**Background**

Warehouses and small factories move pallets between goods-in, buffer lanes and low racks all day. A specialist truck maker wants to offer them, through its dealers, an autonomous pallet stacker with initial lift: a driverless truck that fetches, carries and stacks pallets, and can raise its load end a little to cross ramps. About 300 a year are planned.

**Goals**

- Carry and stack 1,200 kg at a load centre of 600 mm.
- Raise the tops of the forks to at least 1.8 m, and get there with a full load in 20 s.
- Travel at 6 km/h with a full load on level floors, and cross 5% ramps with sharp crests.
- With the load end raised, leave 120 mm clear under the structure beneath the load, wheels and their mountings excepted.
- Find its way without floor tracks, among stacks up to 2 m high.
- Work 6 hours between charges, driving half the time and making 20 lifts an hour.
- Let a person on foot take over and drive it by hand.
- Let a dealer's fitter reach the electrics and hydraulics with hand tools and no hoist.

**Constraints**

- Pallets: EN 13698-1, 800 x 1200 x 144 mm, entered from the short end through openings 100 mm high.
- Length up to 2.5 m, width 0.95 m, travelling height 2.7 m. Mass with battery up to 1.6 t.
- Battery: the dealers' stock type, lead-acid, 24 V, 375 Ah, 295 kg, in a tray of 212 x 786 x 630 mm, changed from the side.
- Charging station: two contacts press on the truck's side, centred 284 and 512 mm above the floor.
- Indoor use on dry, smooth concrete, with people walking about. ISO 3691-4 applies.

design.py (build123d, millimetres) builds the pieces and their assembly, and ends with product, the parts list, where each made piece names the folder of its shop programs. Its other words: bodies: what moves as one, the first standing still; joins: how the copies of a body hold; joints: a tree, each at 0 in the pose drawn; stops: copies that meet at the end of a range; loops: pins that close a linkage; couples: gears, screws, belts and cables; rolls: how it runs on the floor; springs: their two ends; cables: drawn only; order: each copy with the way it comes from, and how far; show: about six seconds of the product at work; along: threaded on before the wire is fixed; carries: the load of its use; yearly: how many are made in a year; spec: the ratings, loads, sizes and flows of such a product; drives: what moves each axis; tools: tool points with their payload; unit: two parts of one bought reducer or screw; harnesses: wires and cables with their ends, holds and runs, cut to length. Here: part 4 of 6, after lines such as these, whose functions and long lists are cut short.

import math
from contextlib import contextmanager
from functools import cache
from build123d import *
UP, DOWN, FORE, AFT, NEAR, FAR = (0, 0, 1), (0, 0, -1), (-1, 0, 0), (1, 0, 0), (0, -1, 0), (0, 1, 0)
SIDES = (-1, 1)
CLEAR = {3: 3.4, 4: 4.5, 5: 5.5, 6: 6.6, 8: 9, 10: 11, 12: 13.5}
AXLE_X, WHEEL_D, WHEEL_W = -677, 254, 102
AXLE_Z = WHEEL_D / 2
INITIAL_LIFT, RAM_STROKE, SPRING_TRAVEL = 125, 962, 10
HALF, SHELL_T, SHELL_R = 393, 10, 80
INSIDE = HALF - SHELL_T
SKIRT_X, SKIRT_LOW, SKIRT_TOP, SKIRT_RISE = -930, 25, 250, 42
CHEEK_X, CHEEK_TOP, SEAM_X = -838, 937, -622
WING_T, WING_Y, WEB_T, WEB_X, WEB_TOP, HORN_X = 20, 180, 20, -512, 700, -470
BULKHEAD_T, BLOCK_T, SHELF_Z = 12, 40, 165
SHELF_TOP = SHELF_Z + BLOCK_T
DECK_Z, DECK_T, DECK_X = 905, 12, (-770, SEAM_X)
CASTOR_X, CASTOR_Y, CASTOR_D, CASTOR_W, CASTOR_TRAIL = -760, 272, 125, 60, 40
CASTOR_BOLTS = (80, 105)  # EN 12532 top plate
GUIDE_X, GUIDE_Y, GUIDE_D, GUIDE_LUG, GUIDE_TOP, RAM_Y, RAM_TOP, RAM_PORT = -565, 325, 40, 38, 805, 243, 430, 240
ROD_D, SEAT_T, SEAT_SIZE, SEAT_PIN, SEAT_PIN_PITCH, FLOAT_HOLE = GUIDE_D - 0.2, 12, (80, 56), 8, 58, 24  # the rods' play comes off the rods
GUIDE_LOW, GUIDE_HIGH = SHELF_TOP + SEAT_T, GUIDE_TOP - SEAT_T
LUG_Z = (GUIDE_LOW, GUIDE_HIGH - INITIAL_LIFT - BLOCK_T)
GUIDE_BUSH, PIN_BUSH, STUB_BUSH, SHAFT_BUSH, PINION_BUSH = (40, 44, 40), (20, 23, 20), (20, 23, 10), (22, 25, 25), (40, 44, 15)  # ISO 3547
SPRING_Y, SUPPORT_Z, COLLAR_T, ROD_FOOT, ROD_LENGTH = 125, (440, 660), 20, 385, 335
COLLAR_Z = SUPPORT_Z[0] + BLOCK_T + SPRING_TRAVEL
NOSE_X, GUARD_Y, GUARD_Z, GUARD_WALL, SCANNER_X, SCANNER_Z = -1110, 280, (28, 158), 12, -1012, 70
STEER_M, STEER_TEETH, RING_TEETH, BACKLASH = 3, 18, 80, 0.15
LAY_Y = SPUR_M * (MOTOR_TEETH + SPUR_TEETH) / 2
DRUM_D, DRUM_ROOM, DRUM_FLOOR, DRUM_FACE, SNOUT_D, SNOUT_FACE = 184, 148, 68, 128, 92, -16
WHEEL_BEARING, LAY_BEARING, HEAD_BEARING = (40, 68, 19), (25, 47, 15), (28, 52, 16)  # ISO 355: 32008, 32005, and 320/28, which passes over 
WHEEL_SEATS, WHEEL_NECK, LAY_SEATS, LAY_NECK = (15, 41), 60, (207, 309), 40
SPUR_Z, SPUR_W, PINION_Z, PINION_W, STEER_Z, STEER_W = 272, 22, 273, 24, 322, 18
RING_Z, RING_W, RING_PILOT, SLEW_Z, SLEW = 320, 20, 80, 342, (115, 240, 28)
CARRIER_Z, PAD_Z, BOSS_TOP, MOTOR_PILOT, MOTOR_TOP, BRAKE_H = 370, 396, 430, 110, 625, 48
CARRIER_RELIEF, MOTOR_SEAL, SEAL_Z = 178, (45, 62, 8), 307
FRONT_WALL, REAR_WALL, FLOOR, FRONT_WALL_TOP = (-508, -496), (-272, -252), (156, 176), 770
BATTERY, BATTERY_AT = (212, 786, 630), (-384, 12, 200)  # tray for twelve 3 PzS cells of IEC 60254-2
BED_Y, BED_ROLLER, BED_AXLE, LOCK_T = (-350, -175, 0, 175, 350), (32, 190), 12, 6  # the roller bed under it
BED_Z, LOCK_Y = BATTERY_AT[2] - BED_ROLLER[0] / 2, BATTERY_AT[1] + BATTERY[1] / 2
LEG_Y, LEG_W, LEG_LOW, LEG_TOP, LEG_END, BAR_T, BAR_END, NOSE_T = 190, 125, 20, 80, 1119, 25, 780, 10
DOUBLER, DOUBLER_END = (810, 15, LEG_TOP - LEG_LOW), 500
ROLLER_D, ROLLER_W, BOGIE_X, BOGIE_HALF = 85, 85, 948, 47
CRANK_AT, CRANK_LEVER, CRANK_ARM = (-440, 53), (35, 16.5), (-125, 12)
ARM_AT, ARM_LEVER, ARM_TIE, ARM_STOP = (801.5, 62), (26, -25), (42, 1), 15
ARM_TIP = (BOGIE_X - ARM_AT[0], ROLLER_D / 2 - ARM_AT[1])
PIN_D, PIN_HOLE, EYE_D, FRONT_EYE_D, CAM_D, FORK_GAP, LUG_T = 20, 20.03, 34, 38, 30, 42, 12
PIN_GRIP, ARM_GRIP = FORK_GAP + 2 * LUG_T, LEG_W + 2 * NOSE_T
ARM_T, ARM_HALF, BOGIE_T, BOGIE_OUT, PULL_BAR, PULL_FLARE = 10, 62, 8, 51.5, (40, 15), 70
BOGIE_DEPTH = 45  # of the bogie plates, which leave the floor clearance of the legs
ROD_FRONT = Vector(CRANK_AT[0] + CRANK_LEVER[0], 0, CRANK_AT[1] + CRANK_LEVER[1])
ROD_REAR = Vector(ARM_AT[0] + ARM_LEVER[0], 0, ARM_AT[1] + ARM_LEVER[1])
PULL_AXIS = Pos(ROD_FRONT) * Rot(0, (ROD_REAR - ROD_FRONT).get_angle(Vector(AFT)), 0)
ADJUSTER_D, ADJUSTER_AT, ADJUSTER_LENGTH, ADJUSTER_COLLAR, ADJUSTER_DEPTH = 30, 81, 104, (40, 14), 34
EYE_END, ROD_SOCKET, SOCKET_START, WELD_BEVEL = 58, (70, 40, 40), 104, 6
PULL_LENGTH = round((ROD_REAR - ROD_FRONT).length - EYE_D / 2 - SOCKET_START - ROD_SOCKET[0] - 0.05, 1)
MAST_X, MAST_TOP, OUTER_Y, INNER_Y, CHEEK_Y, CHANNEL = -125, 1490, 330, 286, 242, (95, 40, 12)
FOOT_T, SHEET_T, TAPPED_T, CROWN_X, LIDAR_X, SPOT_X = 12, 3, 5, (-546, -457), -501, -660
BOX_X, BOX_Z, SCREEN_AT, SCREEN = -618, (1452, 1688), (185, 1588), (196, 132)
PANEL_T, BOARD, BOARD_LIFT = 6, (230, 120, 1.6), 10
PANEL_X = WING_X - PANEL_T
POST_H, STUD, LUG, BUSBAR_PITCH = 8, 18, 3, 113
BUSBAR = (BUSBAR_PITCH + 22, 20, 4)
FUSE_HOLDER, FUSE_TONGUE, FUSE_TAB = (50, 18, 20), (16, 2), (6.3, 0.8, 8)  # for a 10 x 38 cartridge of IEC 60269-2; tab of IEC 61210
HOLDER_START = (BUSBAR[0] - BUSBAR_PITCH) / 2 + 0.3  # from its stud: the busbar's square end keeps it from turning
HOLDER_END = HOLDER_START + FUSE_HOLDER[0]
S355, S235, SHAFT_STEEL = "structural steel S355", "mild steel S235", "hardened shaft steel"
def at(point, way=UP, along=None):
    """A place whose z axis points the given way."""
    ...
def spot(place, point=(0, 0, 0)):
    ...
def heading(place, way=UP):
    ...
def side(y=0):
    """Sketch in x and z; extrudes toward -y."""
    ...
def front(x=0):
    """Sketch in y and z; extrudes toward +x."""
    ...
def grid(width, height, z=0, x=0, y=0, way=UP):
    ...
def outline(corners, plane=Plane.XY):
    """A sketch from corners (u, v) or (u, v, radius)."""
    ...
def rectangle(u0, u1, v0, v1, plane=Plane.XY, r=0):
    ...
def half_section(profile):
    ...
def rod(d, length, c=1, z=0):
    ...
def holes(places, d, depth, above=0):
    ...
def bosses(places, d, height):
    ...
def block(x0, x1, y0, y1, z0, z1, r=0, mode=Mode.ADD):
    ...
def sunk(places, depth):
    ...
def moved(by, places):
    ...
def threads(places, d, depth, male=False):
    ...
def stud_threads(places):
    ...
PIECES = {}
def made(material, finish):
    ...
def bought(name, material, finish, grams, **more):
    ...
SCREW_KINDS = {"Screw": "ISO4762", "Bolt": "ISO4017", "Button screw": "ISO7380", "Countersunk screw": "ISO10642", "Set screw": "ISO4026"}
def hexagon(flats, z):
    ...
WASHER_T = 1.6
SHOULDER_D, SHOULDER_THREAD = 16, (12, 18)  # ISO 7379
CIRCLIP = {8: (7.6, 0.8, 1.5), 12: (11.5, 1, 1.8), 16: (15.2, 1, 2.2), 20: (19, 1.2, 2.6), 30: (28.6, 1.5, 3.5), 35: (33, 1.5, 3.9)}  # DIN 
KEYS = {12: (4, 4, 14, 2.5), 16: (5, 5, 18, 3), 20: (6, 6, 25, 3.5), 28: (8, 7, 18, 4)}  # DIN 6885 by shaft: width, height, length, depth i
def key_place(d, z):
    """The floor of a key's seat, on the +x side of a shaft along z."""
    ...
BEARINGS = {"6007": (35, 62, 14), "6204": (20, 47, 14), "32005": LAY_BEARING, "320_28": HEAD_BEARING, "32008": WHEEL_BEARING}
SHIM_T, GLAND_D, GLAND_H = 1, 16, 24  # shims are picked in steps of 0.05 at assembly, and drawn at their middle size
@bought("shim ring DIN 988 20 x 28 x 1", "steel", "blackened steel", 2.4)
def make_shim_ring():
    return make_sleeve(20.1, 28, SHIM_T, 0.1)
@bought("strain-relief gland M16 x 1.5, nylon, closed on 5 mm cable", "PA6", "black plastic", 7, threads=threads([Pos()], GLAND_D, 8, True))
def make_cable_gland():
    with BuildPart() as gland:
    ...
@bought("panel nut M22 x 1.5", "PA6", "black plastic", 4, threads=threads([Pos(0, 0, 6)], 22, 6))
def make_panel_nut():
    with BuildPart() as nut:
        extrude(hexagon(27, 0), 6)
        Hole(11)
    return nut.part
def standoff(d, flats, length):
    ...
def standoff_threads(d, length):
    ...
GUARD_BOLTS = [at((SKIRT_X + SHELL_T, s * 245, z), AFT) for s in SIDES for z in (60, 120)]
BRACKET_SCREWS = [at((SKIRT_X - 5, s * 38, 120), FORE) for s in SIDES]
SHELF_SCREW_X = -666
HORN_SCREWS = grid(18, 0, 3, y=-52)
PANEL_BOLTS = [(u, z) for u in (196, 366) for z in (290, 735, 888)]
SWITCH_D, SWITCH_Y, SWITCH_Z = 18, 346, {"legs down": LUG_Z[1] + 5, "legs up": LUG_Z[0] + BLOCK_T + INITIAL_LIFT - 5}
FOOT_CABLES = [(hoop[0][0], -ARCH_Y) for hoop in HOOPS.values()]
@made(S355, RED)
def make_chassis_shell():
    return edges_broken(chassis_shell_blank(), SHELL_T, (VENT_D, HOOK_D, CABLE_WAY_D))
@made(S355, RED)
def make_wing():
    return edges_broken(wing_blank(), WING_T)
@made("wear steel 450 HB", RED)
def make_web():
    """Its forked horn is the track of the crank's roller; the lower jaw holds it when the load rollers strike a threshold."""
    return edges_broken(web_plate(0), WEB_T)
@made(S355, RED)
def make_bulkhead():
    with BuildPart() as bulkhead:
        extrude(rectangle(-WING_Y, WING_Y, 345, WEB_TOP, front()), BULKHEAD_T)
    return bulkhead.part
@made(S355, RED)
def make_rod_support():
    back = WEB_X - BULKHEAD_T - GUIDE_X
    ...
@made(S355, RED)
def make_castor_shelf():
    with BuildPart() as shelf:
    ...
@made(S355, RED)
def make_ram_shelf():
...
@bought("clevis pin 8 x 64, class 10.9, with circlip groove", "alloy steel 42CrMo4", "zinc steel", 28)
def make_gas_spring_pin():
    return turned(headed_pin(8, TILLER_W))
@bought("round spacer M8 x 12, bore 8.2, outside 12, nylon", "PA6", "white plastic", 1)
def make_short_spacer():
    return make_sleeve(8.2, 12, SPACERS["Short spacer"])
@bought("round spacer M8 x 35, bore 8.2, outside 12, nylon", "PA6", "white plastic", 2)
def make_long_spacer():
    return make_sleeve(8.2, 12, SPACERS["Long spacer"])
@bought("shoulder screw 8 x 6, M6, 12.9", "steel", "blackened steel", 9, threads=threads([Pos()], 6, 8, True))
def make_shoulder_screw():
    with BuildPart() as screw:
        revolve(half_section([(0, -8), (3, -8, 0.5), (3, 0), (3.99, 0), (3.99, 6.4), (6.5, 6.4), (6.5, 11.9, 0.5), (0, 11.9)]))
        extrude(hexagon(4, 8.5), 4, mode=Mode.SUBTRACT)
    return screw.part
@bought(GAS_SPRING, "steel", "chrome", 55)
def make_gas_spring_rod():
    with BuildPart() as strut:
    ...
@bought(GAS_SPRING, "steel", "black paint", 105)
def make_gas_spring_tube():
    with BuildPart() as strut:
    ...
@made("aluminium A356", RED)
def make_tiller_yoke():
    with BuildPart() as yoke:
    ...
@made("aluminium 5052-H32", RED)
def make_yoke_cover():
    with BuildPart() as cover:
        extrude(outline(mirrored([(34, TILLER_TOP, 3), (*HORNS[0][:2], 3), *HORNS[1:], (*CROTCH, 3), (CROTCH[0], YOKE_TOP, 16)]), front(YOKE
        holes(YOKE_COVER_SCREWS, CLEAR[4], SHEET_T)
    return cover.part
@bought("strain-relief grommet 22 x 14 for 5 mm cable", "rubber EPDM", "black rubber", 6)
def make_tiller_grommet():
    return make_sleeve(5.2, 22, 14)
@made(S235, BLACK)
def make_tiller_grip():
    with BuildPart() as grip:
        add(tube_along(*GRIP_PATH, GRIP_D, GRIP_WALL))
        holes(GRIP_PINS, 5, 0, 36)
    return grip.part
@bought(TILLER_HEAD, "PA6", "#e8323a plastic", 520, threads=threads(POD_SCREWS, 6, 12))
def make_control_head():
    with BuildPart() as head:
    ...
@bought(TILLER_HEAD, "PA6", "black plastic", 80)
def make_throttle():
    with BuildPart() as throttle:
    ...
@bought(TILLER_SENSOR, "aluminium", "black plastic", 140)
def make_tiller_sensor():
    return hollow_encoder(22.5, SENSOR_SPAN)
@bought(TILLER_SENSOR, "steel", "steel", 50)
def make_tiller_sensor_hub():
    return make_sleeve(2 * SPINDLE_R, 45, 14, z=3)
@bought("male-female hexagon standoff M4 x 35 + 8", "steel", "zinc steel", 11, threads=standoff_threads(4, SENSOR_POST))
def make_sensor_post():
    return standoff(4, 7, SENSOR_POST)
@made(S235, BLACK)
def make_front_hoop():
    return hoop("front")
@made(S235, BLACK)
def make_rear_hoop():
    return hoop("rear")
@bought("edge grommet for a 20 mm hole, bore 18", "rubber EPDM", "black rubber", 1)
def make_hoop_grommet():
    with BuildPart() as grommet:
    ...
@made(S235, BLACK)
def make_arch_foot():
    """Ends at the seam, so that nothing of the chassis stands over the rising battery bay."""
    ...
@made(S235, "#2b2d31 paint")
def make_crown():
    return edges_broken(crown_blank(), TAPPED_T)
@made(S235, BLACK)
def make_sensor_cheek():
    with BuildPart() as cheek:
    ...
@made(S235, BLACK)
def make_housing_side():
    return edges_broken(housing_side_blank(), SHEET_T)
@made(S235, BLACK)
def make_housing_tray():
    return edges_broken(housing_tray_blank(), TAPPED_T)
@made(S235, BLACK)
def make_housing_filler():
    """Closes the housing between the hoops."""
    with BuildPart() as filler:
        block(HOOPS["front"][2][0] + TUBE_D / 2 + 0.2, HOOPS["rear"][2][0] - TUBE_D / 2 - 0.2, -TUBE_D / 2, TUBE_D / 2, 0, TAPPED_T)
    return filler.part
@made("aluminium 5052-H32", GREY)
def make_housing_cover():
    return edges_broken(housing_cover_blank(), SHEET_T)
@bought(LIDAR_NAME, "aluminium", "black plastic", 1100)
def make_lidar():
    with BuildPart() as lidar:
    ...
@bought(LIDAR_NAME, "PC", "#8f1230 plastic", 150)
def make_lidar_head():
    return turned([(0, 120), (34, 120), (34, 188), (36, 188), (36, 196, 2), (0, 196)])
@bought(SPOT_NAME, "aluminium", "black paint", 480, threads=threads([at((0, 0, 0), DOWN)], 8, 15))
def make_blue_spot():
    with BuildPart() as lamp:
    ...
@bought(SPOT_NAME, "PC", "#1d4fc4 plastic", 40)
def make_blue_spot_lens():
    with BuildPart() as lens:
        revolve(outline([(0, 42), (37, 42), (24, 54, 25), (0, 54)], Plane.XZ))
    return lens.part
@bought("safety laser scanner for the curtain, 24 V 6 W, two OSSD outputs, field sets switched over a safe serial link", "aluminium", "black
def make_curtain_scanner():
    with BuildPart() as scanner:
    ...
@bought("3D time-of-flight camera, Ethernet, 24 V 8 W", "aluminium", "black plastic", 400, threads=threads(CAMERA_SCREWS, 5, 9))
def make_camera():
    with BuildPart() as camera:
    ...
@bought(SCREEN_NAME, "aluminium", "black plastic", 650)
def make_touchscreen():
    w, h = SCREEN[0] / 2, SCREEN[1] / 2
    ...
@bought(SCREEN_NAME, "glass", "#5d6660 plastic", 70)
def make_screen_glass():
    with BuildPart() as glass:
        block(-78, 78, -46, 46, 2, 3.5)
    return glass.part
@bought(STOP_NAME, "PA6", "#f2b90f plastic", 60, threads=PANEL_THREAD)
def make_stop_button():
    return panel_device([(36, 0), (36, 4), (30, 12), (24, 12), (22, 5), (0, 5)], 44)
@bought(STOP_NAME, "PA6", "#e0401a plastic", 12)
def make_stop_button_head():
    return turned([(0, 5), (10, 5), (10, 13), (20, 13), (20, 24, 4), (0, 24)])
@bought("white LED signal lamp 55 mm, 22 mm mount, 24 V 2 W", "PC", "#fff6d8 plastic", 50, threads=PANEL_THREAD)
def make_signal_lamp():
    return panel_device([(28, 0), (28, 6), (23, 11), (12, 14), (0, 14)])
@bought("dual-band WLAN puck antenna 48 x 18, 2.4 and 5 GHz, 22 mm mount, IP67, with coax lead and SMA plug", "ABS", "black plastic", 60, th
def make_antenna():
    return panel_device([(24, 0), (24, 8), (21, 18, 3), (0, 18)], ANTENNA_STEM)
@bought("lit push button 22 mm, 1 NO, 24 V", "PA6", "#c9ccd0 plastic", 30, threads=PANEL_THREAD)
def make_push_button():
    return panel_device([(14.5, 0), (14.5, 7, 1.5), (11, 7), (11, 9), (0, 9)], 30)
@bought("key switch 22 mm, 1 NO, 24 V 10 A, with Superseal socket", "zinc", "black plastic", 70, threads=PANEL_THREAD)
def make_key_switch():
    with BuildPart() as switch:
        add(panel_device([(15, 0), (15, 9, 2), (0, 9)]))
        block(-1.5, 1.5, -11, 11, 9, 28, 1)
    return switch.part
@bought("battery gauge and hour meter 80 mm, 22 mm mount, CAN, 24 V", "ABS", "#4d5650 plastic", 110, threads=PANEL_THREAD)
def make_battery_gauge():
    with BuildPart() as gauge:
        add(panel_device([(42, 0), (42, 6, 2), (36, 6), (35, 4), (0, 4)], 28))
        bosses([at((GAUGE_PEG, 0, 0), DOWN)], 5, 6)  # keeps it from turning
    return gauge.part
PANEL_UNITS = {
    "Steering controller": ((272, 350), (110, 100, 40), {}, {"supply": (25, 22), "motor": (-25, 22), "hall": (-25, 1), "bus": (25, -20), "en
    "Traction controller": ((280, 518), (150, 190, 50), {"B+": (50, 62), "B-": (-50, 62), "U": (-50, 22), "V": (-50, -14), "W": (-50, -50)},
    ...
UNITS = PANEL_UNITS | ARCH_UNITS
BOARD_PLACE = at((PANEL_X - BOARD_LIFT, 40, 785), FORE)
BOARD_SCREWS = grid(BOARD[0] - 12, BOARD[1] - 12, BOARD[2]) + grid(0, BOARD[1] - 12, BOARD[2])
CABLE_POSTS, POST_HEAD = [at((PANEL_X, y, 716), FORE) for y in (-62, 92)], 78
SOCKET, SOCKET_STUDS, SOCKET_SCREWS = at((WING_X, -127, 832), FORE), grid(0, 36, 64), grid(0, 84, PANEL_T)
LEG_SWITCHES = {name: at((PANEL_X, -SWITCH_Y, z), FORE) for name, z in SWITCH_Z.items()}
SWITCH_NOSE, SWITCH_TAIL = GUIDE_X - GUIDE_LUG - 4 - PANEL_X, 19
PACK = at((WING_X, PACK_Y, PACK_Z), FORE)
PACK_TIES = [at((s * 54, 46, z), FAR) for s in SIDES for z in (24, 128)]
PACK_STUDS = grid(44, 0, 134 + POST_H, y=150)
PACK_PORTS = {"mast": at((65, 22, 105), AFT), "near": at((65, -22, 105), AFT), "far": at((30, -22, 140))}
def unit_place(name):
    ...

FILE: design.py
def unit_screws(name):
    width, height, _ = UNITS[name][1]
    return grid(width - 16, height - 12, 5)


def unit_studs(name):
    return {pole: Pos(u, v, UNITS[name][1][2] + POST_H) for pole, (u, v) in UNITS[name][2].items()}


def flanged_unit(name):
    _, (width, height, depth), studs, sockets = UNITS[name]
    with BuildPart() as unit:
        block(-width / 2, width / 2, 13 - height / 2, height / 2 - 13, 0, depth, 5)
        chamfer(unit.faces().sort_by(Axis.Z)[-1].edges(), 2)
        block(-width / 2, width / 2, -height / 2, height / 2, 0, 5, 4)
        holes(unit_screws(name), CLEAR[5], 5)
        for u, v in studs.values():
            bosses([Pos(u, v, depth)], 18, POST_H)
            bosses([Pos(u, v, depth + POST_H)], 8, STUD)
        for u, v in sockets.values():
            block(u - 13, u + 13, v - 8, v + 8, depth, depth + 4, 1)
    return unit.part


@made("aluminium 5052-H32", "aluminium")
def make_electrics_panel():
    with BuildPart() as panel:
        extrude(outline([(-378, 272, 5), (-184, 272, 5), (-184, 706, 10), (378, 706, 5), (378, 900, 5), (-378, 900, 5)], front(PANEL_X)), PANEL_T)
        holes(PANEL_SCREWS, CLEAR[8], PANEL_T)
        holes([p for name in PANEL_UNITS for p in moved(unit_place(name), unit_screws(name))], 5, 20)
        holes(moved(BOARD_PLACE, BOARD_SCREWS), 3, 30)
        holes(moved(SOCKET, SOCKET_STUDS), 22, 70)
        holes(moved(SOCKET, SOCKET_SCREWS), CLEAR[6], PANEL_T)
        holes(CABLE_POSTS, 6, PANEL_T)
        holes(LEG_SWITCHES.values(), SWITCH_D, PANEL_T)
    return panel.part


PANEL_SCREWS = [at((PANEL_X, s * y, z), FORE) for y, z in PANEL_BOLTS for s in SIDES if s < 0 or z > 700]


@bought("steering motor controller 24 V 40 A, CAN", "aluminium", "black plastic", 600)
def make_steering_controller():
    return flanged_unit("Steering controller")


@bought("AC traction motor controller 24 V 350 A, CAN, with brake and contactor drivers", "aluminium", "black plastic", 2400, threads=stud_threads(unit_studs("Traction controller").values()))
def make_traction_controller():
    return flanged_unit("Traction controller")


@bought("fuse block 24 V: traction 160 A, pump 125 A, steering 20 A", "PBT-GF30", "#8a2a1c plastic", 650, threads=stud_threads(unit_studs("Fuse block").values()))
def make_fuse_block():
    return flanged_unit("Fuse block")


FUSE_OUTLET = at((HOLDER_END - 10, FUSE_HOLDER[1] / 2, -BUSBAR[2]), FAR)


@bought("stud-mounted fuse holder with M8 tongue, cover and 6.3 mm tab, with 10 A gG fuse 10 x 38, breaking 20 kA DC", "PBT-GF30 V0", "black plastic", 35)
def make_control_fuse():
    """Its tinned copper tongue is clamped on the busbar by the plus stud's nut, so no thin wire lies ahead of the fuse."""
    (_, width, height), (tongue_w, tongue_t), (tab_w, tab_t, tab_length) = FUSE_HOLDER, FUSE_TONGUE, FUSE_TAB
    with BuildPart() as holder:
        block(HOLDER_START, HOLDER_END, -width / 2, width / 2, -BUSBAR[2] - height / 2, height / 2 - BUSBAR[2], 1)
        chamfer(holder.faces().sort_by(Axis.Z)[-1].edges(), 0.5)
        block(-tongue_w / 2, HOLDER_END, -tongue_w / 2, tongue_w / 2, 0, tongue_t, 4)
        holes([Pos(0, 0, tongue_t)], CLEAR[8], tongue_t)
        extrude(rectangle(-tab_w / 2, tab_w / 2, -tab_t / 2, tab_t / 2, Plane(FUSE_OUTLET)), tab_length)
    return holder.part


@bought("main contactor 24 V 250 A, coil 12 W, with mirror contact", "steel", "zinc steel", 800, threads=stud_threads(unit_studs("Main contactor").values()))
def make_main_contactor():
    return flanged_unit("Main contactor")


@bought("DC pump motor controller 24 V 200 A, CAN, with valve drivers", "aluminium", "black plastic", 1300, threads=stud_threads(unit_studs("Pump controller").values()))
def make_pump_controller():
    return flanged_unit("Pump controller")


@bought("isolated DC/DC converter 24 V to 24 V, 120 W", "aluminium", "aluminium", 500)
def make_converter():
    return flanged_unit("Converter")


@bought("safety controller, PL d, with encoder inputs, scanner link, CANopen Safety and Ethernet, 24 V 6 W", "PC", "#e8c21a plastic", 600)
def make_safety_controller():
    return flanged_unit("Safety controller")


@bought("fanless navigation computer, 24 V 25 W", "aluminium", "aluminium", 1600)
def make_computer():
    return flanged_unit("Computer")


@bought("Ethernet switch with WLAN radio and SMA antenna socket, 24 V 5 W, three of its ports with 24 V passive PoE", "aluminium", "#1f5fa8 paint", 380)
def make_radio_switch():
    return flanged_unit("Radio switch")


@made("FR4", "green")
def make_interface_board():
    with BuildPart() as board:
        with BuildSketch():
            Rectangle(*BOARD[:2])
        extrude(amount=BOARD[2])
        holes(BOARD_SCREWS, 3.2, BOARD[2])
    return board.part


@bought("male-female hexagon standoff M3 x 10 + 6", "brass", "brass", 2, threads=standoff_threads(3, BOARD_LIFT))
def make_board_post():
    return standoff(3, 5.5, BOARD_LIFT)


@bought("stand-off tie mount for two cables, 84 high, stud M6", "PA6", "black plastic", 12, threads=threads([Pos()], 6, PANEL_T, True))
def make_cable_post():
    with BuildPart() as post:
        extrude(hexagon(10, 0), POST_HEAD)
        bosses([at((0, 0, 0), DOWN)], 6, PANEL_T)
        with Locations(*grid(0, 20, POST_HEAD)):
            add(make_tie_mount())
    return post.part


@bought("SB175 battery socket, panel mount, with M8 studs", "PC", "red plastic", 320, threads=threads(sunk(SOCKET_SCREWS, PANEL_T), 6, 12) + stud_threads(SOCKET_STUDS))
def make_battery_socket():
    with BuildPart() as socket:
        block(-40, 40, -30, 30, -36, 0, 3)
        block(-12, 12, -50, 50, -14, 0, 3)
        bosses(sunk(SOCKET_STUDS, 64), 20, 64)
        bosses(SOCKET_STUDS, 8, STUD)
        holes(sunk(SOCKET_SCREWS, PANEL_T), 6, 12)
    return socket.part


@bought("horn 24 V 1 A", "steel", "black paint", 220)
def make_horn():
    with BuildPart() as horn:
        revolve(half_section([(34, 0), (39, 0), (39, 16), (22, 28), (0, 28), (0, 4), (34, 4)]))
        block(-16, 16, -60, -35, 0, 3, 2)
        holes(HORN_SCREWS, CLEAR[5], 3)
    return horn.part


@bought("inductive safety switch M18 x 1 x 60 with lock nut, 5 mm, 24 V", "brass", "chrome", 60, threads=threads([Pos()], SWITCH_D, SWITCH_NOSE, True))
def make_leg_switch():
    with BuildPart() as switch:
        revolve(half_section(rod(SWITCH_D, SWITCH_NOSE + SWITCH_TAIL, z=-SWITCH_NOSE)))
        extrude(hexagon(24, 0), 4)
    return switch.part


PACK_NAME = "hydraulic power unit 24 V 1.7 kW, gear pump 7 l/min, 180 bar, 4 l tank, with relief, check, selector and lowering valves"


@bought(PACK_NAME, "aluminium", "aluminium", 4800)
def make_valve_block():
    with BuildPart() as body:
        block(-65, 65, -40, 40, 0, 140, 3)
        block(-92, 92, -20, 20, 0, 12, 4)
        holes(grid(2 * 78, 0, 12), CLEAR[10], 12)
        bosses([Pos(u, 18, 140) for u in (-42, 0, 42)], 36, 42)  # valve coils
        bosses(PACK_PORTS.values(), 19, 12)
        holes(PACK_TIES, CLEAR[6], 90)
    return body.part


@bought(PACK_NAME, "steel", "black paint", 7400, threads=stud_threads(PACK_STUDS))
def make_pump_motor():
    with BuildPart() as motor:
        add(at((0, 40, 75), FAR) * turned(rod(114, 167, 4)))
        extrude(rectangle(-63, 63, 14, 138, side(46), 8), 6)
        holes(PACK_TIES, CLEAR[6], 6)
        block(-36, 36, 136, 164, 100, 134, 4)
        bosses(sunk(PACK_STUDS, POST_H), 18, POST_H)
        bosses(PACK_STUDS, 8, STUD)
    return motor.part


@bought(PACK_NAME, "HDPE", "white plastic", 3300, threads=threads(sunk(PACK_TIES, 86), 6, 16))
def make_oil_tank():
    with BuildPart() as tank:
        block(-80, 80, -205, -40, 4, 165)
        fillet(tank.edges(), 14)
        bosses([at((78, -70, 110), AFT)], 26, 14)  # filler
        holes(sunk(PACK_TIES, 86), 6, 16)
    return tank.part


@bought("hydraulic tee manifold, 3 x G1/4, 250 bar", "steel", "zinc steel", 650)
def make_manifold():
    with BuildPart() as tee:
        block(-28, 28, -22, 22, 0, 30, 2)
        bosses(MANIFOLD_PORTS.values(), 19, 12)
        holes(MANIFOLD_SCREWS, CLEAR[6], 30)
    return tee.part


@bought("adjustable bulkhead elbow 90 degrees, M16 x 1.5, with lock nut, 315 bar", "steel", "zinc steel", 130, threads=threads([Pos()], ELBOW_THREAD, 34, True))
def make_bulkhead_elbow():
    with BuildPart() as elbow:
        extrude(hexagon(22, 0), 6)
        block(-9.5, 9.5, -9.5, 9.5, 6, 28, 3)
        for port, length in zip(ELBOW_PORTS.values(), (34, 20)):
            bosses(sunk([port], length), ELBOW_THREAD, length)
    return elbow.part


MANIFOLD_PORTS = {"in": at((0, 22, 18), FAR), "near": at((-28, 6, 18), FORE), "far": at((28, 6, 18), AFT)}
MOUNT_H = 6


@bought("junction box wired pin by pin: trunk M12 12-pin, scanner M12 8-pin, CANopen M12 5-pin, M8 4-pin, M8 3-pin", "PA6", "#e8c21a plastic", 140)
def make_sensor_hub():
    with BuildPart() as hub:
        block(-37, 37, -22, 22, 0, 28, 3)
        block(-51, 51, -10, 10, 0, 5, 4)
        bosses(sunk(HUB_PORTS.values(), 3), 16, 3)
        holes(HUB_SCREWS, CLEAR[5], 5)
    return hub.part


def hole_liner(hole, t):
    return turned([(hole / 2 - 1.5, -t, 0.4), (hole / 2, -t), (hole / 2, 0), (hole / 2 + 2, 0), (hole / 2 + 2, 2), (hole / 2 - 1.5, 2, 0.8)])


@bought("push-in rubber grommet for a 22 mm hole, 12 mm panel", "rubber EPDM", "black rubber", 2)
def make_deck_grommet():
    return hole_liner(22, DECK_T)


@bought("push-in rubber grommet for a 44 mm hole, 20 mm panel", "rubber EPDM", "black rubber", 6)
def make_wall_grommet():
    return hole_liner(44, REAR_WALL[1] - REAR_WALL[0])


@bought("bonded cable tie mount 20 x 20", "PA6", "black plastic", 2)
def make_tie_mount():
    with BuildPart() as mount:
        block(-10, 10, -10, 10, 0, 2, 2)
        block(-6, 6, -4, 4, 2, MOUNT_H)
        block(-3, 3, -4, 4, 2, 4, mode=Mode.SUBTRACT)
    return mount.part


CLIP_BAND, CLIP_WALL, STUD_FLANGE = 15, 2, 1


def clip_axis(d):
    return STUD_FLANGE + CLIP_WALL + d / 2


def clip_stud(d):
    return Pos(0, d / 2 + 11, 0)


@cache
def make_hose_clip(d):
    with BuildPart() as clip:
        bosses([at((-CLIP_BAND / 2, 0, clip_axis(d)), AFT)], d + 2 * CLIP_WALL + 1, CLIP_BAND)
        block(-CLIP_BAND / 2, CLIP_BAND / 2, 0, clip_stud(d).position.Y + 7, STUD_FLANGE, STUD_FLANGE + CLIP_WALL)
        holes([at((CLIP_BAND / 2, 0, clip_axis(d)), AFT)], d, CLIP_BAND)
        holes([clip_stud(d)], 6.4, 0, 5)
    return clip.part


@bought("weld stud ISO 13918 PT M6 x 16", S235, "copper", 3, threads=threads([Pos(0, 0, 16)], 6, 14, True))
def make_weld_stud():
    return turned([(0, 0), (3.75, 0), (3.75, STUD_FLANGE), (3, STUD_FLANGE), (3, 16, 0.5), (0, 16)])


@made("copper", "tin")
def make_busbar():
    with BuildPart() as bar:
        block(-BUSBAR[0] / 2, BUSBAR[0] / 2, -BUSBAR[1] / 2, BUSBAR[1] / 2, 0, BUSBAR[2])
        holes(grid(BUSBAR_PITCH, 0, BUSBAR[2]), CLEAR[8], BUSBAR[2])
    return bar.part


# Power studs by name: their unit and place
STUDS = {f"{unit} {pole}": (unit, unit_place(unit) * place) for unit in PANEL_UNITS for pole, place in unit_studs(unit).items()}
for unit, place, studs, poles in (("Battery socket", SOCKET, SOCKET_STUDS, "-+"), ("Traction stator", Pos(AXLE_X, 0, 0), MOTOR_STUDS, "UVW"), ("Pump motor", PACK, PACK_STUDS, "-+")):
    STUDS |= {f"{unit} {pole}": (unit, place * stud) for pole, stud in zip(poles, studs)}
BUSBARS = (("Battery socket +", "Main contactor in"), ("Main contactor out", "Fuse block in"), ("Fuse block traction", "Traction controller B+"))
STACKS = {end: BUSBAR[2] for ends in BUSBARS for end in ends} | {"Battery socket +": BUSBAR[2] + FUSE_TONGUE[1], "Battery socket -": 2 * LUG + 1, "Traction controller B-": LUG + 1}
CONTROL_FUSE = at(spot(STUDS["Battery socket +"][1], (0, 0, BUSBAR[2])), FORE, FAR)

# Tie mounts, for light cables that lie still: the copy that carries each, its point, the way it faces and the way the bundle runs
MOUNTS = {
    "loom high": ("Chassis shell-1", (-755, -INSIDE, 700), FAR, DOWN),
    "loom low": ("Chassis shell-1", (-755, -INSIDE, 440), FAR, DOWN),
    "scanner": ("Chassis shell-1", (SKIRT_X + SHELL_T, -190, 150), AFT, FAR),
    "arch power": ("Deck-1", (-758, -240, DECK_Z), DOWN, NEAR),
    "arch signals": ("Deck-1", (-712, -160, DECK_Z), DOWN, NEAR),
    "arch feedback": ("Deck-1", (-738, -160, DECK_Z), DOWN, NEAR),
    "key": ("Deck-1", (-758, 85, DECK_Z), DOWN, NEAR),
    "housing": ("Housing tray-1", (-525, 130, BOX_Z[1] - SHEET_T - TAPPED_T), DOWN, FAR),
    "housing middle": ("Housing tray-1", (-505, -20, BOX_Z[1] - SHEET_T - TAPPED_T), DOWN, FAR),
}
# Clips on weld studs, for hoses, power leads and whatever flexes: the same, and the clip's size
CLIPS = {
    "hose far": ("Chassis shell-1", (SKIRT_X + SHELL_T, 50, 228), AFT, NEAR, 12),
    "hose near": ("Chassis shell-1", (SKIRT_X + SHELL_T, -150, 228), AFT, NEAR, 12),
    "hose fixed": ("Rod support-2", (-595, LOOP_Y - 58, WEB_TOP), UP, NEAR, 12),
    "hose first": ("Web-2", (-611, WING_Y, 625), NEAR, DOWN, 12),
    "trunk entry": ("Rod support-2", (-590, 84, WEB_TOP), UP, (0.8, -0.6, 0), 8),
    "trunk first": ("Rod support-2", (-535, 0, WEB_TOP), UP, FAR, 8),
    "trunk fixed": ("Rod support-2", (-535, LOOP_Y - 55, WEB_TOP), UP, FAR, 8),
    "hose moving": ("Front wall-1", (FRONT_WALL[0], LOOP_Y, 845), FORE, FAR, 12),
    "trunk moving": ("Front wall-1", (FRONT_WALL[0], LOOP_Y, 880), FORE, FAR, 8),
    "battery": ("Front wall-1", (FRONT_WALL[0], 205, 738), FORE, FAR, 24),
    "charge low": ("Rear wall-1", (REAR_WALL[1], -252, 440), AFT, UP, 18),
    "charge high": ("Rear wall-1", (REAR_WALL[1], -275, 660), AFT, UP, 18),
    "trunk down": ("Rear wall-1", (REAR_WALL[1], WALL_PASS["sensors"][0], 705), AFT, UP, 8),
    "load": ("Rear wall-1", (REAR_WALL[1], -178, 625), AFT, DOWN, 5),
}


# ---------------------------------------------------------------- fitting: places, bodies, joins and joints, in the order of assembly

PLACES, BODIES, JOINS, JOINTS, STEPS = {}, {"chassis": []}, [], [], [[]]


def copies(name, body, places):
    known = PLACES.setdefault(name, [])
    places = places if isinstance(places, list) else [places]
    names = [f"{name}-{len(known) + k + 1}" for k in range(len(places))]
    known.extend(places)
    BODIES.setdefault(body, []).extend(names)
    return names


def put(names, way, travel):
    if not STEPS[-1]:
        STEPS[-1].append({"put": names})
    else:
        STEPS[-1].append({"put": names, "path": way} if isinstance(way, list) else {"put": names, "from": way, "travel": travel})


def join(how, name, *others):
    JOINS.extend([name, other, how] for other in others)


def fit(name, body, place=Pos(), way=UP, travel=60, **joins):
    """Puts one copy, and joins it to the copies named."""
    (copy,) = copies(name, body, place)
    put([copy], way, travel)
    for how, others in joins.items():
        join(how, copy, *([others] if isinstance(others, str) else others))
    return copy


def fit_unit(parts, place, way=UP, travel=60):
    """Puts the parts {piece: body} of one bought unit in one step."""
    names = [copies(name, body, place)[0] for name, body in parts.items()]
    put(names, way, travel)
    return names


def fit_all(name, body, places, travel):
    """Puts copies, each along its own axis."""
    names = copies(name, body, places)
    for way in dict.fromkeys(map(heading, places)):
        put([n for n, p in zip(names, places) if heading(p) == way], way, travel)
    return names


@contextmanager
def group(name, way=UP, travel=300):
    STEPS.append([])
    yield
    steps = STEPS.pop()
    first = not STEPS[-1]
    STEPS[-1].append({"group": name, "steps": steps})
    if first:
        STEPS[-1].append({"put": ["@" + name]})
    else:
        put(["@" + name], way, travel)

def standard(name, bought_as, **more):
    PIECES[name] = {"bought": bought_as, **more}
    return name


def screws(kind, d, length, body, places):
    """Screws in tapped metal go in with medium threadlocker."""
    return fit_all(standard(f"{kind} M{d}x{length}", f"{SCREW_KINDS[kind]} M{d}x{length}"), body, places, length + 2)


def washered(kind, d, length, body, places):
    fit_all(standard(f"Washer M{d}", f"ISO7089 M{d}"), body, places, 12)
    return screws(kind, d, length, body, sunk(places, -WASHER_T))


def shoulder_bolts(length, body, places):
    d, (thread, reach) = SHOULDER_D, SHOULDER_THREAD
    more = {"material": "steel", "finish": "blackened steel", "grams": 50 + round(1.6 * length), "threads": threads([Pos(0, 0, -length)], thread, reach, True)}
    fit_all(standard(f"Shoulder bolt {d}x{length}", f"shoulder screw ISO 7379 {d} x {length}, M{thread}, 12.9", **more), body, places, length + reach + 2)


def nutted(d, length, grip, body, places):
    """Button screws through thin sheet, with nylon-insert nuts."""
    screws("Button screw", d, length, body, places)
    fit_all(standard(f"Lock nut M{d}", f"ISO10511 M{d}"), body, [p * at((0, 0, -grip), DOWN) for p in places], length)


def bush(size, body, place, housing, way=None):
    bore, d, length = size
    name = standard(f"Bush {bore}x{d}x{length}", f"wrapped composite bush {bore} x {d} x {length}", material="steel with bronze and PTFE lining", finish="tin-plated steel", grams=round(0.006 * (d * d - bore * bore) * length))
    return fit(name, body, place, way or heading(place), length + 2, press=housing)  # drawn as pressed in, without its oversize


def end_bushes(body, middle, length, housing):
    """A pin bush in each end of an eye."""
    for s in SIDES:
        bush(PIN_BUSH, body, middle * at((0, s * (length / 2 - PIN_BUSH[2]), 0), (0, s, 0)), housing)


def circlip(d, body, place, shaft, way):
    name = standard(f"Circlip {d}", f"shaft circlip DIN 471 {d} x {CIRCLIP[d][1]}", material="spring steel", finish="blackened steel", grams=round(d * d / 300, 1), flexible=True)
    return fit(name, body, place, way, 8, snap=shaft)


def clipped_pin(name, d, grip, body, middle, s=-1):
    """A headed pin from the side s, and its circlip."""
    place = middle * at((0, s * grip / 2, 0), (0, s, 0))
    pin = fit(name, body, place, heading(place), grip + 6)
    circlip(d, body, place * Pos(0, 0, -grip - 0.25 - CIRCLIP[d][1]), pin, heading(place, DOWN))
    return pin


def spring_pin(d, length, body, place, *through):
    """Driven in along the z axis of its place."""
    name = standard(f"Spring pin {d}x{length}", f"slotted spring pin ISO 8752 {d} x {length}", material="spring steel", finish="blackened steel", grams=round(0.004 * d * d * length, 1))
    return fit(name, body, place, heading(place, DOWN), length + 4, press=through)  # drawn closed up, without its slot


def dowel(d, length, body, place, into, way=UP):
    return fit(standard(f"Dowel {d}x{length}", f"ISO2338 {d}x{length}"), body, place, way, length + 2, press=into)  # m6 in a reamed hole, drawn at its nominal size


def key(d, body, place, z, shaft):
    width, height, length, _ = KEYS[d]
    name = standard(f"Key {d}", f"parallel key DIN 6885 A {width} x {height} x {length}", material="steel C45", finish="steel", grams=round(0.0075 * width * height * length))
    return fit(name, body, place * key_place(d, z), heading(place, AFT), 12, press=shaft)  # tapped into a tight seat, and shut in by the hub


def bearing_rings(number, inner, outer):
    """The two pieces of a bearing, each with its body."""
    bore, d, width = BEARINGS[number]
    kind, share = ("sealed deep-groove ball bearing", 0.3) if len(number) == 4 else ("taper roller bearing", 0.5)
    name, grams, rings = f"{kind} {number.replace('_', '/')}, {bore} x {d} x {width}", 0.0048 * (d * d - bore * bore) * width, {}
    for which, body, part in (("inner", inner, share), ("outer", outer, 1 - share)):
        more = {"material": "bearing steel 100Cr6", "finish": "ground steel", "grams": round(part * grams)}
        piece = f"Bearing {number} {which}"
        rings[standard(piece, f"BEARING {number}") if number == "6204" else standard(piece, name, **more)] = body
    return rings


def bearing(number, inner, outer, place, way, travel=60):
    return fit_unit(bearing_rings(number, inner, outer), place, way, travel)


def shim(bore, d, body, place, travel):
    name = standard(f"Shim {bore}x{d}", f"shim ring DIN 988 {bore} x {d}, picked from 0.5 to 1.5", material="steel", finish="blackened steel", grams=round(0.006 * (d * d - bore * bore) * SHIM_T, 1))
    fit(name, body, place, heading(place), travel)


def panel_devices(parts, places, t):
    for place in places:
        fit_unit(dict.fromkeys(parts, "chassis"), place, heading(place), 50)
        fit_all("Panel nut", "chassis", [place * at((0, 0, -t), DOWN)], 45)


def stud_nuts(body, *units):
    fit_all(standard("Nut M8", "ISO4032 M8"), body, [place * Pos(0, 0, STACKS.get(name, LUG)) for name, (unit, place) in STUDS.items() if unit in units], 20)


def tie_mounts(body, *carriers):
    for name, (carrier, point, way, along) in MOUNTS.items():
        if carrier in carriers:
            MOUNT_COPY[name] = fit("Tie mount", body, at(point, way, along), way, 15, glue=carrier)


def hose_clips(body, *carriers):
    clips = [(name, carrier, at(point, way, along), way, d) for name, (carrier, point, way, along, d) in CLIPS.items() if carrier in carriers]
    for _, carrier, place, way, d in clips:
        fit("Weld stud", body, place * clip_stud(d), way, 10, weld=carrier)
    for name, _, place, way, d in clips:
        clip = standard(f"Hose clip {d}", f"rubber-lined P-clip DIN 3016, {d} x {CLIP_BAND}", material="steel", finish="zinc steel", grams=4 + d // 2)
        MOUNT_COPY[name] = fit(clip, body, place, way, 16)
        fit(standard("Lock nut M6", "ISO10511 M6"), body, place * clip_stud(d) * Pos(0, 0, STUD_FLANGE + CLIP_WALL), way, 16)


def joint(name, kind, on, moves, point, axis, span=None, **more):
    JOINTS.append({"name": name, "type": kind, "on": on, "moves": moves, "at": tuple(point), "axis": axis, **({"range": span} if span else {}), **more})


def flat_pair(s, z):
    """A level plate drawn for +y about its middle plane, turned over for -y."""
    return Pos(0, 0, z) * Rot(90 - 90 * s, 0, 0)


HAND, MOUNT_COPY, DRIVE = {-1: "near", 1: "far"}, {}, Pos(AXLE_X, 0, 0)
WHEELS = [["traction", "Drive tyre-1"]]


def weld_chassis():
    c = "chassis"
    bulkhead = fit("Bulkhead", c, Pos(WEB_X - BULKHEAD_T, 0, 0))
    supports = [fit("Rod support", c, Pos(GUIDE_X, 0, z), FORE, weld=bulkhead) for z in SUPPORT_Z]
    plates = []
    for s in SIDES:
        web = fit("Web", c, Pos(0, s * (WING_Y + WEB_T / 2), 0), (0, s, 0), weld=[bulkhead, *supports])
        wing = fit("Wing", c, Pos(SEAM_X - WING_T / 2, 0, 0) * Rot(0, 0, 90 - 90 * s), FORE, weld=web)
        fit("Ram shelf", c, flat_pair(s, SHELF_Z + BLOCK_T / 2), AFT, 150, weld=[web, wing])
        fit("Guide cap", c, Pos(GUIDE_X, s * GUIDE_Y, GUIDE_TOP), AFT, weld=wing)
        plates += [wing, fit("Castor shelf", c, flat_pair(s, SHELF_Z + BLOCK_T / 2), FORE, weld=wing)]
    shell = fit("Chassis shell", c, Pos(), FORE, 350, weld=plates)
    screws("Countersunk screw", 10, 25, c, [at((SHELF_SCREW_X, s * HALF, SHELF_Z + BLOCK_T / 2), (0, s, 0)) for s in SIDES])
    deck = fit("Deck", c, weld=[shell, *plates[::2]])
    hose_clips(c, shell, "Web-2", supports[1])
    join("press", deck, *fit_all("Deck grommet", c, [at((x + 3, y, DECK_Z), DOWN) for x, y in FOOT_CABLES], 16))  # drawn as squeezed in
    for support, z in zip(supports, SUPPORT_Z):
        for s in SIDES:
            bush(GUIDE_BUSH, c, Pos(GUIDE_X, s * SPRING_Y, z), support)


def fit_nose():
    c = "chassis"
    fit("Scanner bracket", c, way=FORE)
    screws("Screw", 8, 14, c, BRACKET_SCREWS)
    fit("Front scanner", c, Pos(SCANNER_X, 0, SCANNER_Z), FORE, 120)
    screws("Screw", 5, 12, c, moved(Pos(SCANNER_X, 0, SCANNER_Z - 5), SCANNER_SCREWS))
    fit("Scanner guard", c, travel=240)
    screws("Bolt", 12, 30, c, GUARD_BOLTS)
    for s in SIDES:
        swivel, wheel, place = f"{HAND[s]} castor", f"{HAND[s]} castor wheel", Pos(CASTOR_X, s * CASTOR_Y, 0)
        axle = place * at((CASTOR_TRAIL, 0, CASTOR_D / 2), FAR)
        names = copies("Castor plate", c, place) + copies("Castor fork", swivel, place) + copies("Castor wheel", wheel, axle)
        put(names, DOWN, 170)
        screws("Screw", 10, 30, c, moved(place, grid(*CASTOR_BOLTS, SHELF_Z - 8, way=DOWN)))
        joint(swivel, "hinge", c, swivel, spot(place, (0, 0, 143)), UP)
        joint(wheel, "hinge", swivel, wheel, spot(axle), FAR)
        WHEELS.append([wheel, names[2]])


def build_gearbox():
    g, w, lay = "gear case", "drive wheel", "layshaft"
    axle, upright = DRIVE * AXLE, DRIVE * Pos(0, LAY_Y, 0) * Rot(0, 0, 90)
    case = fit("Gear case", g, DRIVE)
    cone, cup = bearing("32008", w, g, axle * at((0, 0, WHEEL_SEATS[0]), DOWN), NEAR, 130)
    join("press", cup, case)
    fit("Wheel seal", g, axle * Pos(0, 0, SNOUT_FACE + 1), NEAR, press=case)  # drawn as pressed in, without its lip
    shaft = fit("Wheel shaft", w, axle, NEAR, 200, press=cone)
    fit("Bearing spacer", w, axle, FAR, 130)
    shim(*WHEEL_SHIM, w, axle * Pos(0, 0, SPACER_END), 130)  # between the cones: sets their end play
    cone, cup = bearing("32008", w, g, axle * Pos(0, 0, WHEEL_SEATS[1]), FAR, 130)
    join("press", cup, case)
    join("press", cone, shaft)
    shim(*WHEEL_SHIM, w, axle * Pos(0, 0, CROWN_FACE - SHIM_T), 110)  # outside the cones: sets the bevel pair's backlash
    fit("Crown wheel", w, axle, FAR, 110)
    fit("End plate", w, axle * Pos(0, 0, SHAFT_END + 1), FAR)
    screws("Bolt", 12, 30, w, [axle * Pos(0, 0, SHAFT_END + 1 + END_PLATE_T)])
    with group("drum cover", FAR, 60):
        fit("Drum cover", g, axle)
        fit("Cover seal", g, axle * Pos(0, 0, O_RING_Z), NEAR, 12)
    screws("Screw", 6, 20, g, moved(axle, DRUM_SCREWS))
    shim(42, HEAD_BEARING[1], g, upright * Pos(0, 0, LAY_SEATS[0] - SHIM_T), 100)  # sets the pinion's mounting distance
    low_cone, cup = bearing("320_28", lay, g, upright * Pos(0, 0, LAY_SEATS[0]), UP, 100)
    join("press", cup, case)
    top_cone, top_cup = bearing_rings("32005", lay, g)
    top_seat = upright * at((0, 0, LAY_SEATS[1]), DOWN)
    with group("layshaft", UP, 140):
        pinion = fit("Bevel pinion", lay, upright, press=low_cone)
        key(28, lay, upright, SPUR_Z + SPUR_W / 2, pinion)
        fit("Spur wheel", lay, upright * Pos(0, 0, SPUR_Z))
        fit(top_cone, lay, top_seat, press=pinion)
    for place in sunk(TRAY_DOWELS, 10):
        dowel(6, 24, g, DRIVE * place, case)
    with group("gear case lid", UP, 60):  # the cup is pressed in while the lid lies flat on the press table
        lid = fit("Gear case lid", g, DRIVE)  # bedded in liquid gasket, which is not drawn
        shim(37, LAY_BEARING[1], g, top_seat * Pos(0, 0, -SHIM_T), 15)  # sets the layshaft's end play
        fit(top_cup, g, top_seat, DOWN, 20, press=lid)
    screws("Screw", 8, 30, g, moved(DRIVE, sunk(TRAY_SCREWS, HEAD_SINK)))
    fit("Motor seal", g, DRIVE * Pos(0, 0, SEAL_Z), press=lid)  # drawn as pressed in, without its lip
    fit_all("Oil plug", g, [axle * DRAIN_PLUG, DRIVE * LEVEL_PLUG], 15)
    fit("Breather plug", g, DRIVE * FILL_PLUG * Pos(0, 0, -BREATHER_SEAT[1]), UP, 20)
    fit_unit({"Wheel centre": w, "Drive tyre": w}, axle, NEAR, 140)
    screws("Bolt", 12, 25, w, moved(axle, WHEEL_BOLTS))
    fit("Ring gear", g, DRIVE * Pos(0, 0, RING_Z))
    with group("slewing bearing", UP, 60):  # the dowels are pressed in while the outer ring lies flat on the press table
        _, race = fit_unit({"Slewing inner ring": g, "Slewing outer ring": "carrier"}, DRIVE)
        for place in sunk(SLEW_DOWELS, 12):
            dowel(6, 24, "carrier", DRIVE * place, race)
    screws("Screw", 8, 50, g, moved(DRIVE, sunk(SLEW_INNER, HEAD_SINK)))


def fit_drive():
    c, r, mesh = "carrier", "rotor", Rot(0, 0, 180 / STEER_TEETH)
    for s in SIDES:
        fit("Suspension spring", c, Pos(GUIDE_X, s * SPRING_Y, COLLAR_Z + COLLAR_T), FORE, 130)  # held at its fitted length in a spring compressor
    collars = [fit("Spring collar", c, Pos(GUIDE_X, s * SPRING_Y, COLLAR_Z), FORE, 130) for s in SIDES]
    with group("drive unit", DOWN, 730):
        build_gearbox()
        with group(c, UP, 60):
            casting = fit("Carrier", c, DRIVE)
            sleeve = fit("Pinion sleeve", c, DRIVE * STEER_MOTOR, DOWN, 25, press=casting)
            bush(PINION_BUSH, c, DRIVE * STEER_MOTOR * Pos(0, 0, SLEW_Z), sleeve, DOWN)
        screws("Screw", 8, 35, c, moved(DRIVE, sunk(SLEW_OUTER, HEAD_SINK)))
        turn = DRIVE * Rot(0, 0, 90)
        with group("traction motor", UP, 170):
            stator, rotor = copies("Traction stator", c, DRIVE) + copies("Traction rotor", r, turn)
            put([stator, rotor], UP, 0)
            key(16, r, turn, PINION_Z + PINION_W / 2, rotor)
            fit("Motor pinion", r, turn * Pos(0, 0, PINION_Z), DOWN)
            circlip(16, r, turn * Pos(0, 0, PINION_Z - 1.05), rotor, DOWN)
            key(20, r, turn, MOTOR_TOP + 15, rotor)
        screws("Screw", 8, 30, c, moved(DRIVE, MOTOR_SCREWS))
        stud_nuts(c, "Traction stator")
        put(copies("Brake magnet", c, DRIVE) + copies("Brake disc", r, turn), UP, 80)
        screws("Screw", 6, 60, c, moved(DRIVE, BRAKE_SCREWS))
        _, hub = fit_unit({"Speed encoder": c, "Speed encoder hub": r}, DRIVE * Pos(0, 0, MOTOR_TOP + BRAKE_H))
        join("clamp", hub, rotor)  # its clamp ring is drawn plain
        screws("Screw", 4, 10, c, moved(DRIVE, SPEED_SCREWS))
        place, body = DRIVE * STEER_MOTOR, "steering pinion"
        with group("steering motor", UP, 90):
            names = copies("Steering motor", c, place * Pos(0, 0, PAD_Z)) + copies("Steering shaft", body, place * mesh)
            put(names, UP, 0)
            key(20, body, place * mesh, STEER_KEY_Z, names[1])
        screws("Screw", 6, 20, c, moved(place, STEER_SCREWS))
        fit("Steering pinion", body, place * mesh * Pos(0, 0, STEER_Z), DOWN, 40)
        circlip(20, body, place * mesh * Pos(0, 0, STEER_Z + CLIP_ROOM[1] - 1.25), names[1], DOWN)
        joint(body, "hinge", c, body, spot(place, (0, 0, PAD_Z)), UP)
        place, body = DRIVE * STEER_ENCODER, "encoder pinion"
        with group("steering encoder", UP, 90):
            names = copies("Steering encoder", c, place * Pos(0, 0, PAD_Z)) + copies("Steering encoder shaft", body, place * mesh)
            put(names, UP, 0)
            key(12, body, place * mesh, ENCODER_KEY_Z, names[1])
        screws("Screw", 5, 16, c, moved(place, ENCODER_SCREWS))
        fit("Encoder pinion", body, place * mesh * Pos(0, 0, STEER_Z), DOWN, 40)
        circlip(12, body, place * mesh * Pos(0, 0, STEER_Z - 1.05), names[1], DOWN)
        joint(body, "hinge", c, body, spot(place, (0, 0, PAD_Z)), UP)
        rods = fit_all("Suspension rod", c, grid(0, 2 * SPRING_Y, ROD_FOOT, GUIDE_X), 60)
        screws("Screw", 12, 35, c, grid(0, 2 * SPRING_Y, CARRIER_Z, GUIDE_X, way=DOWN))
    for s, guide, collar in zip(SIDES, rods, collars):
        spring_pin(8, 70, c, at((GUIDE_X - 35, s * SPRING_Y, COLLAR_Z + COLLAR_T / 2), AFT), guide, collar)
    joint("suspension", "slide", "chassis", c, (GUIDE_X, SPRING_Y, SUPPORT_Z[0]), UP, [-SPRING_TRAVEL, SPRING_TRAVEL], holds_by="load")  # the wheel follows humps and dips
    joint("steering", "hinge", c, "gear case", (AXLE_X, 0, SLEW_Z + 14), UP, [-90, 90])  # the controller ends this range, not a stop
    joint("traction", "hinge", "gear case", "drive wheel", (AXLE_X, 0, AXLE_Z), FAR)
    joint("layshaft", "hinge", "gear case", "layshaft", (AXLE_X, LAY_Y, SPUR_Z), UP)
    joint("rotor", "hinge", "gear case", r, (AXLE_X, 0, SEAL_Z + 4), UP)


def weld_load_frame():
    f = "load frame"
    floor = fit("Bay floor", f)
    walls = [fit("Front wall", f, way=FORE, weld=floor), fit("Rear wall", f, way=AFT, weld=floor)]
    bars = []
    for s in SIDES:
        pair = [fit("Leg bar", f, Pos(0, y, 0), DOWN, weld=[floor, walls[1]]) for y in BAR_Y if y * s > 0]
        inside = [Pos(DOUBLER_END - DOUBLER[0] / 2, s * LEG_Y + k * (LEG_W / 2 - BAR_T - DOUBLER[1] / 2), (LEG_LOW + LEG_TOP) / 2) for k in SIDES]
        doublers = [fit("Leg doubler", f, place, DOWN, 70, weld=bar) for place, bar in zip(inside, pair)]
        fit("Leg cover", f, Pos(0, s * LEG_Y, 0), weld=pair + doublers)
        cheeks = [fit("Leg cheek", f, Pos(0, s * LEG_Y + k * (LEG_W + NOSE_T) / 2, 0), (0, k, 0), 30, weld=bar) for k, bar in zip(SIDES, pair)]
        fit("Leg tip", f, Pos(0, s * LEG_Y, LEG_TOP - 2 - BLOCK_T), AFT, weld=cheeks)
        fit("Ram lug", f, Pos(GUIDE_X, s * RAM_Y, RAM_TOP), FORE, weld=walls[0])
        bars += pair
    places = [Pos(GUIDE_X, s * GUIDE_Y, z) for s in SIDES for z in LUG_Z]
    lugs = [fit("Guide lug", f, place, FORE, weld=walls[0]) for place in places]
    fit("Charging side", f, Pos(0, -INSIDE, 0), NEAR, weld=[floor, *walls])
    fit("Battery side", f, Pos(0, HALF, 0), FAR, weld=[floor, *walls])
    hose_clips(f, *walls)
    for place, lug in zip(places, lugs):
        bush(GUIDE_BUSH, f, place, lug)
    for y, bar in zip(BAR_Y, bars):
        bush(SHAFT_BUSH, f, at((CRANK_AT[0], y - BAR_T / 2, CRANK_AT[1]), FAR), bar)
    join("press", walls[1], *fit_all("Wall grommet", f, [at((REAR_WALL[0], y, z), FORE) for y, z in WALL_PASS.values()], 25))  # drawn as squeezed in
    fit("Edge guard", f, Pos(sum(FRONT_WALL) / 2, 280, FRONT_WALL_TOP), UP, 20, glue=walls[0])
    for y in BED_Y:
        fit_unit({"Bed axle": f, "Bed roller": f}, at((BATTERY_AT[0], y, BED_Z), AFT), UP, 750)
    for length, places in zip((25, 35), BED_SCREWS):
        screws("Countersunk screw", 8, length, f, places)


def build_bogie(s):
    body, middle = f"{HAND[s]} bogie", Pos(BOGIE_X, s * LEG_Y, ROLLER_D / 2)
    plates, axles = [fit("Bogie plate", body, middle * Pos(0, BOGIE_OUT - BOGIE_T / 2, 0))], []
    for k in SIDES:
        wheel, place = f"{HAND[s]} load roller {(k + 3) // 2}", middle * at((k * BOGIE_HALF, 0, 0), FAR)
        axles.append(fit("Roller axle", body, place, NEAR))
        fit("Shim ring", body, place * Pos(0, 0, ROLLER_W / 2), NEAR, 110)
        with group(wheel, NEAR, 110):
            roller = fit("Load roller", wheel, place)
            for way in (NEAR, FAR):
                _, outer = bearing("6204", body, wheel, Pos(place.position) * at(Vector(way) * (ROLLER_W / 2 - 14), way), way, 20)
                join("press", outer, roller)
        fit("Shim ring", body, place * Pos(0, 0, -ROLLER_W / 2 - 1), NEAR)
        joint(wheel, "hinge", body, wheel, spot(place), FAR)
        WHEELS.append([wheel, roller])
    plates.append(fit("Bogie plate", body, middle * Pos(0, BOGIE_T / 2 - BOGIE_OUT, 0), NEAR))
    for k, axle in zip(SIDES, axles):
        for j, plate in zip((1, -1), plates):
            spring_pin(4, BOGIE_DEPTH, body, middle * at((k * BOGIE_HALF, j * (BOGIE_OUT - BOGIE_T / 2), BOGIE_DEPTH / 2), DOWN), axle, plate)
    return plates


def build_linkage(s):
    """One leg's crank, pull rod, wheel arm and bogie."""
    crank, pull, arm, bogie, cam = (f"{HAND[s]} {n}" for n in ("crank", "pull rod", "wheel arm", "bogie", "cam roller"))
    leg = Pos(0, s * LEG_Y, 0)
    shaft, pivot, ends = leg * Pos(CRANK_AT[0], 0, CRANK_AT[1]), leg * Pos(ARM_AT[0], 0, ARM_AT[1]), [leg * Pos(p) for p in (ROD_FRONT, ROD_REAR)]
    across, tip, track = at((0, 0, 0), FAR), pivot * Pos(ARM_TIP[0], 0, ARM_TIP[1]), shaft * Pos(CRANK_ARM[0], 0, CRANK_ARM[1])
    along = lambda u: leg * PULL_AXIS * Pos(u, 0, 0)
    ahead, lengthwise = heading(PULL_AXIS, FORE), at((0, 0, 0), AFT)
    bar = fit("Pull rod", pull, along(SOCKET_START + ROD_SOCKET[0] + PULL_LENGTH / 2))
    fit("Rod socket", pull, along(SOCKET_START), ahead, weld=bar)
    end_bushes(pull, ends[1], REAR_EYE_W, fit("Rear eye", pull, ends[1] * across, AFT, weld=bar))
    fit("Rod adjuster", pull, along(ADJUSTER_AT) * lengthwise, ahead)
    fit("Adjuster nut", pull, along(EYE_END) * lengthwise, ahead)
    end_bushes(pull, ends[0], FRONT_EYE_W, fit("Front eye", pull, along(0), ahead))
    with group(arm, UP, 90):
        tie_bar = fit("Arm tie", arm, pivot * Pos(ARM_TIE[0], 0, ARM_TIE[1]))
        plates = [fit("Arm plate", arm, pivot * Pos(0, k * (ARM_HALF - ARM_T / 2), 0), (0, k, 0), weld=tie_bar) for k in SIDES]
        lugs = [fit("Lever lug", arm, pivot * Pos(0, k * (LEVER_Y + LUG_T / 2), 0), FORE, weld=plate) for k, plate in zip(SIDES, plates)]
        for k, plate, doubler in zip(SIDES, plates, lugs):
            bush(PIN_BUSH, arm, pivot * at((0, k * (ARM_HALF - PIN_BUSH[2]), 0), (0, k, 0)), [plate, doubler])
            bush(STUB_BUSH, arm, tip * at((0, k * (ARM_HALF - ARM_T), 0), (0, k, 0)), plate)
    fit("Rod pin", arm, ends[1] * across, NEAR, 130, press=[plates[0], lugs[0]])
    with group(bogie, AFT, 130):
        cheeks = build_bogie(s)
    for k, cheek in zip((1, -1), cheeks):
        seat = tip * Pos(0, k * (BOGIE_OUT - BOGIE_T / 2), 0)
        stub = fit("Bogie stub", bogie, seat * at((0, 0, 0), (0, k, 0)), (0, k, 0), 25)
        spring_pin(4, BOGIE_DEPTH, bogie, seat * at((0, 0, BOGIE_DEPTH / 2), DOWN), stub, cheek)
    with group(crank, FORE, 90):
        hub = fit("Crank hub", "cross shaft", shaft * across)
        for k in SIDES:
            fit("Crank plate", "cross shaft", shaft * Pos(0, k * (FORK_GAP + LUG_T) / 2, 0), (0, k, 0), weld=hub)
        with group(cam, FORE, 60):
            end_bushes(cam, track, FORK_GAP - 1, fit("Cam roller", cam, track * across))
        clipped_pin("Short pin", PIN_D, PIN_GRIP, "cross shaft", track, s)
    clipped_pin("Short pin", PIN_D, PIN_GRIP, "cross shaft", ends[0], s)
    joint(cam, "hinge", "cross shaft", cam, spot(track), FAR)
    joint(pull, "hinge", "cross shaft", pull, spot(ends[0]), FAR)
    joint(arm, "hinge", "load frame", arm, spot(pivot), FAR)
    joint(bogie, "hinge", arm, bogie, spot(tip), FAR)  # rocks freely over thresholds
    LOOPS.append({"between": [pull, arm], "at": spot(ends[1]), "axis": FAR})
    return hub


def fit_load_frame():
    f = "load frame"
    for s in SIDES:
        fit_unit({"Initial lift barrel": "chassis", "Initial lift ram": f}, Pos(GUIDE_X, s * RAM_Y, SHELF_TOP), AFT, 150)
    screws("Screw", 12, 60, "chassis", grid(0, 2 * RAM_Y, SHELF_Z, GUIDE_X, way=DOWN))
    seats = fit_all("Rod seat", "chassis", grid(0, 2 * GUIDE_Y, SHELF_TOP, GUIDE_X), 20)
    with group(f, AFT, 250):
        weld_load_frame()
        hubs = []
        for s in SIDES:
            with group(f"{HAND[s]} linkage", DOWN, 120):
                hubs.append(build_linkage(s))
            clipped_pin("Arm pin", PIN_D, ARM_GRIP, f, Pos(ARM_AT[0], s * LEG_Y, ARM_AT[1]), s)
        shaft = fit("Cross shaft", "cross shaft", at((CRANK_AT[0], 0, CRANK_AT[1]), FAR), FAR, 660)
        for s, hub in zip(SIDES, hubs):
            spring_pin(8, HUB_D, "cross shaft", Pos(CRANK_AT[0], s * LEG_Y, CRANK_AT[1] - HUB_D / 2), shaft, hub)
        fit_all("Guide rod", "chassis", grid(0, 2 * GUIDE_Y, GUIDE_LOW, GUIDE_X), 700)
    for s in SIDES:
        fit("Shim ring", "chassis", Pos(GUIDE_X, s * GUIDE_Y, GUIDE_LOW + GUIDE_LENGTH), AFT)
        seats.append(fit("Rod seat", "chassis", Pos(GUIDE_X, s * GUIDE_Y, GUIDE_HIGH), AFT, 100))
    # The bolts are tightened once the lift has run through its stroke with them loose
    for name, pair, z, way, bolt, pin in (("Ram shelf", seats[:2], SHELF_Z, DOWN, 70, 50), ("Guide cap", seats[2:], GUIDE_TOP + WING_T, UP, 50, 30)):
        heads = grid(0, 2 * GUIDE_Y, z, GUIDE_X, way=way)
        fit_all("Heavy washer", "chassis", heads, 15)
        shoulder_bolts(bolt, "chassis", sunk(heads, -HEAVY_WASHER[2]))
        for k, (head, seat) in enumerate(zip(heads, pair)):
            for place in grid(SEAT_PIN_PITCH, 0, way=DOWN):
                spring_pin(SEAT_PIN, pin, "chassis", head * place, f"{name}-{k + 1}", seat)
    screws("Screw", 12, 60, f, grid(0, 2 * RAM_Y, RAM_TOP + BLOCK_T, GUIDE_X))
    fit("Manifold", f, MANIFOLD, AFT)
    screws("Screw", 6, 40, f, moved(MANIFOLD, MANIFOLD_SCREWS))
    fit("Bulkhead elbow", f, WALL_ELBOW, AFT, 40)
    fit("Sensor hub", f, SENSOR_HUB, AFT)
    screws("Screw", 5, 16, f, moved(SENSOR_HUB, HUB_SCREWS))
    joint("initial lift", "slide", "chassis", f, (GUIDE_X, GUIDE_Y, GUIDE_LOW), UP, [0, INITIAL_LIFT])
    joint("cross shaft", "hinge", f, "cross shaft", (CRANK_AT[0], 0, CRANK_AT[1]), FAR)
    LOOPS.insert(0, {"between": ["chassis", "near cam roller"], "type": "slot", "along": AFT, "at": (CRANK_AT[0] + CRANK_ARM[0], -LEG_Y, CRANK_AT[1] + CRANK_ARM[1]), "axis": FAR})  # the far roller runs in its track likewise


def mast_rollers(body, stubs):
    for k, (stub, place) in enumerate(stubs):
        roller = f"{body} roller {k + 1}"
        inner, _ = fit_unit({"Mast roller inner": body, "Mast roller": roller}, place, heading(place), 30)
        join("press", inner, stub)
        circlip(30, body, place * Pos(0, 0, STUB_SEAT[1] + 0.05), stub, heading(place))
        fit("Shim ring", body, place * Pos(0, 0, STUB_END), heading(place), 15)
        fit("Thrust pad", body, place, heading(place), 20, press=stub)
        joint(roller, "hinge", body, roller, spot(place, (0, 0, 17)), FAR)


def weld_stubs(body, lift, y, heights, onto):
    places = [(lift * at((MAST_X, s * y, z), (0, s, 0)), plate) for s, plate in zip(SIDES, onto) for z in heights]
    return [(fit("Roller stub", body, place, heading(place), 15, weld=plate), place) for place, plate in places]
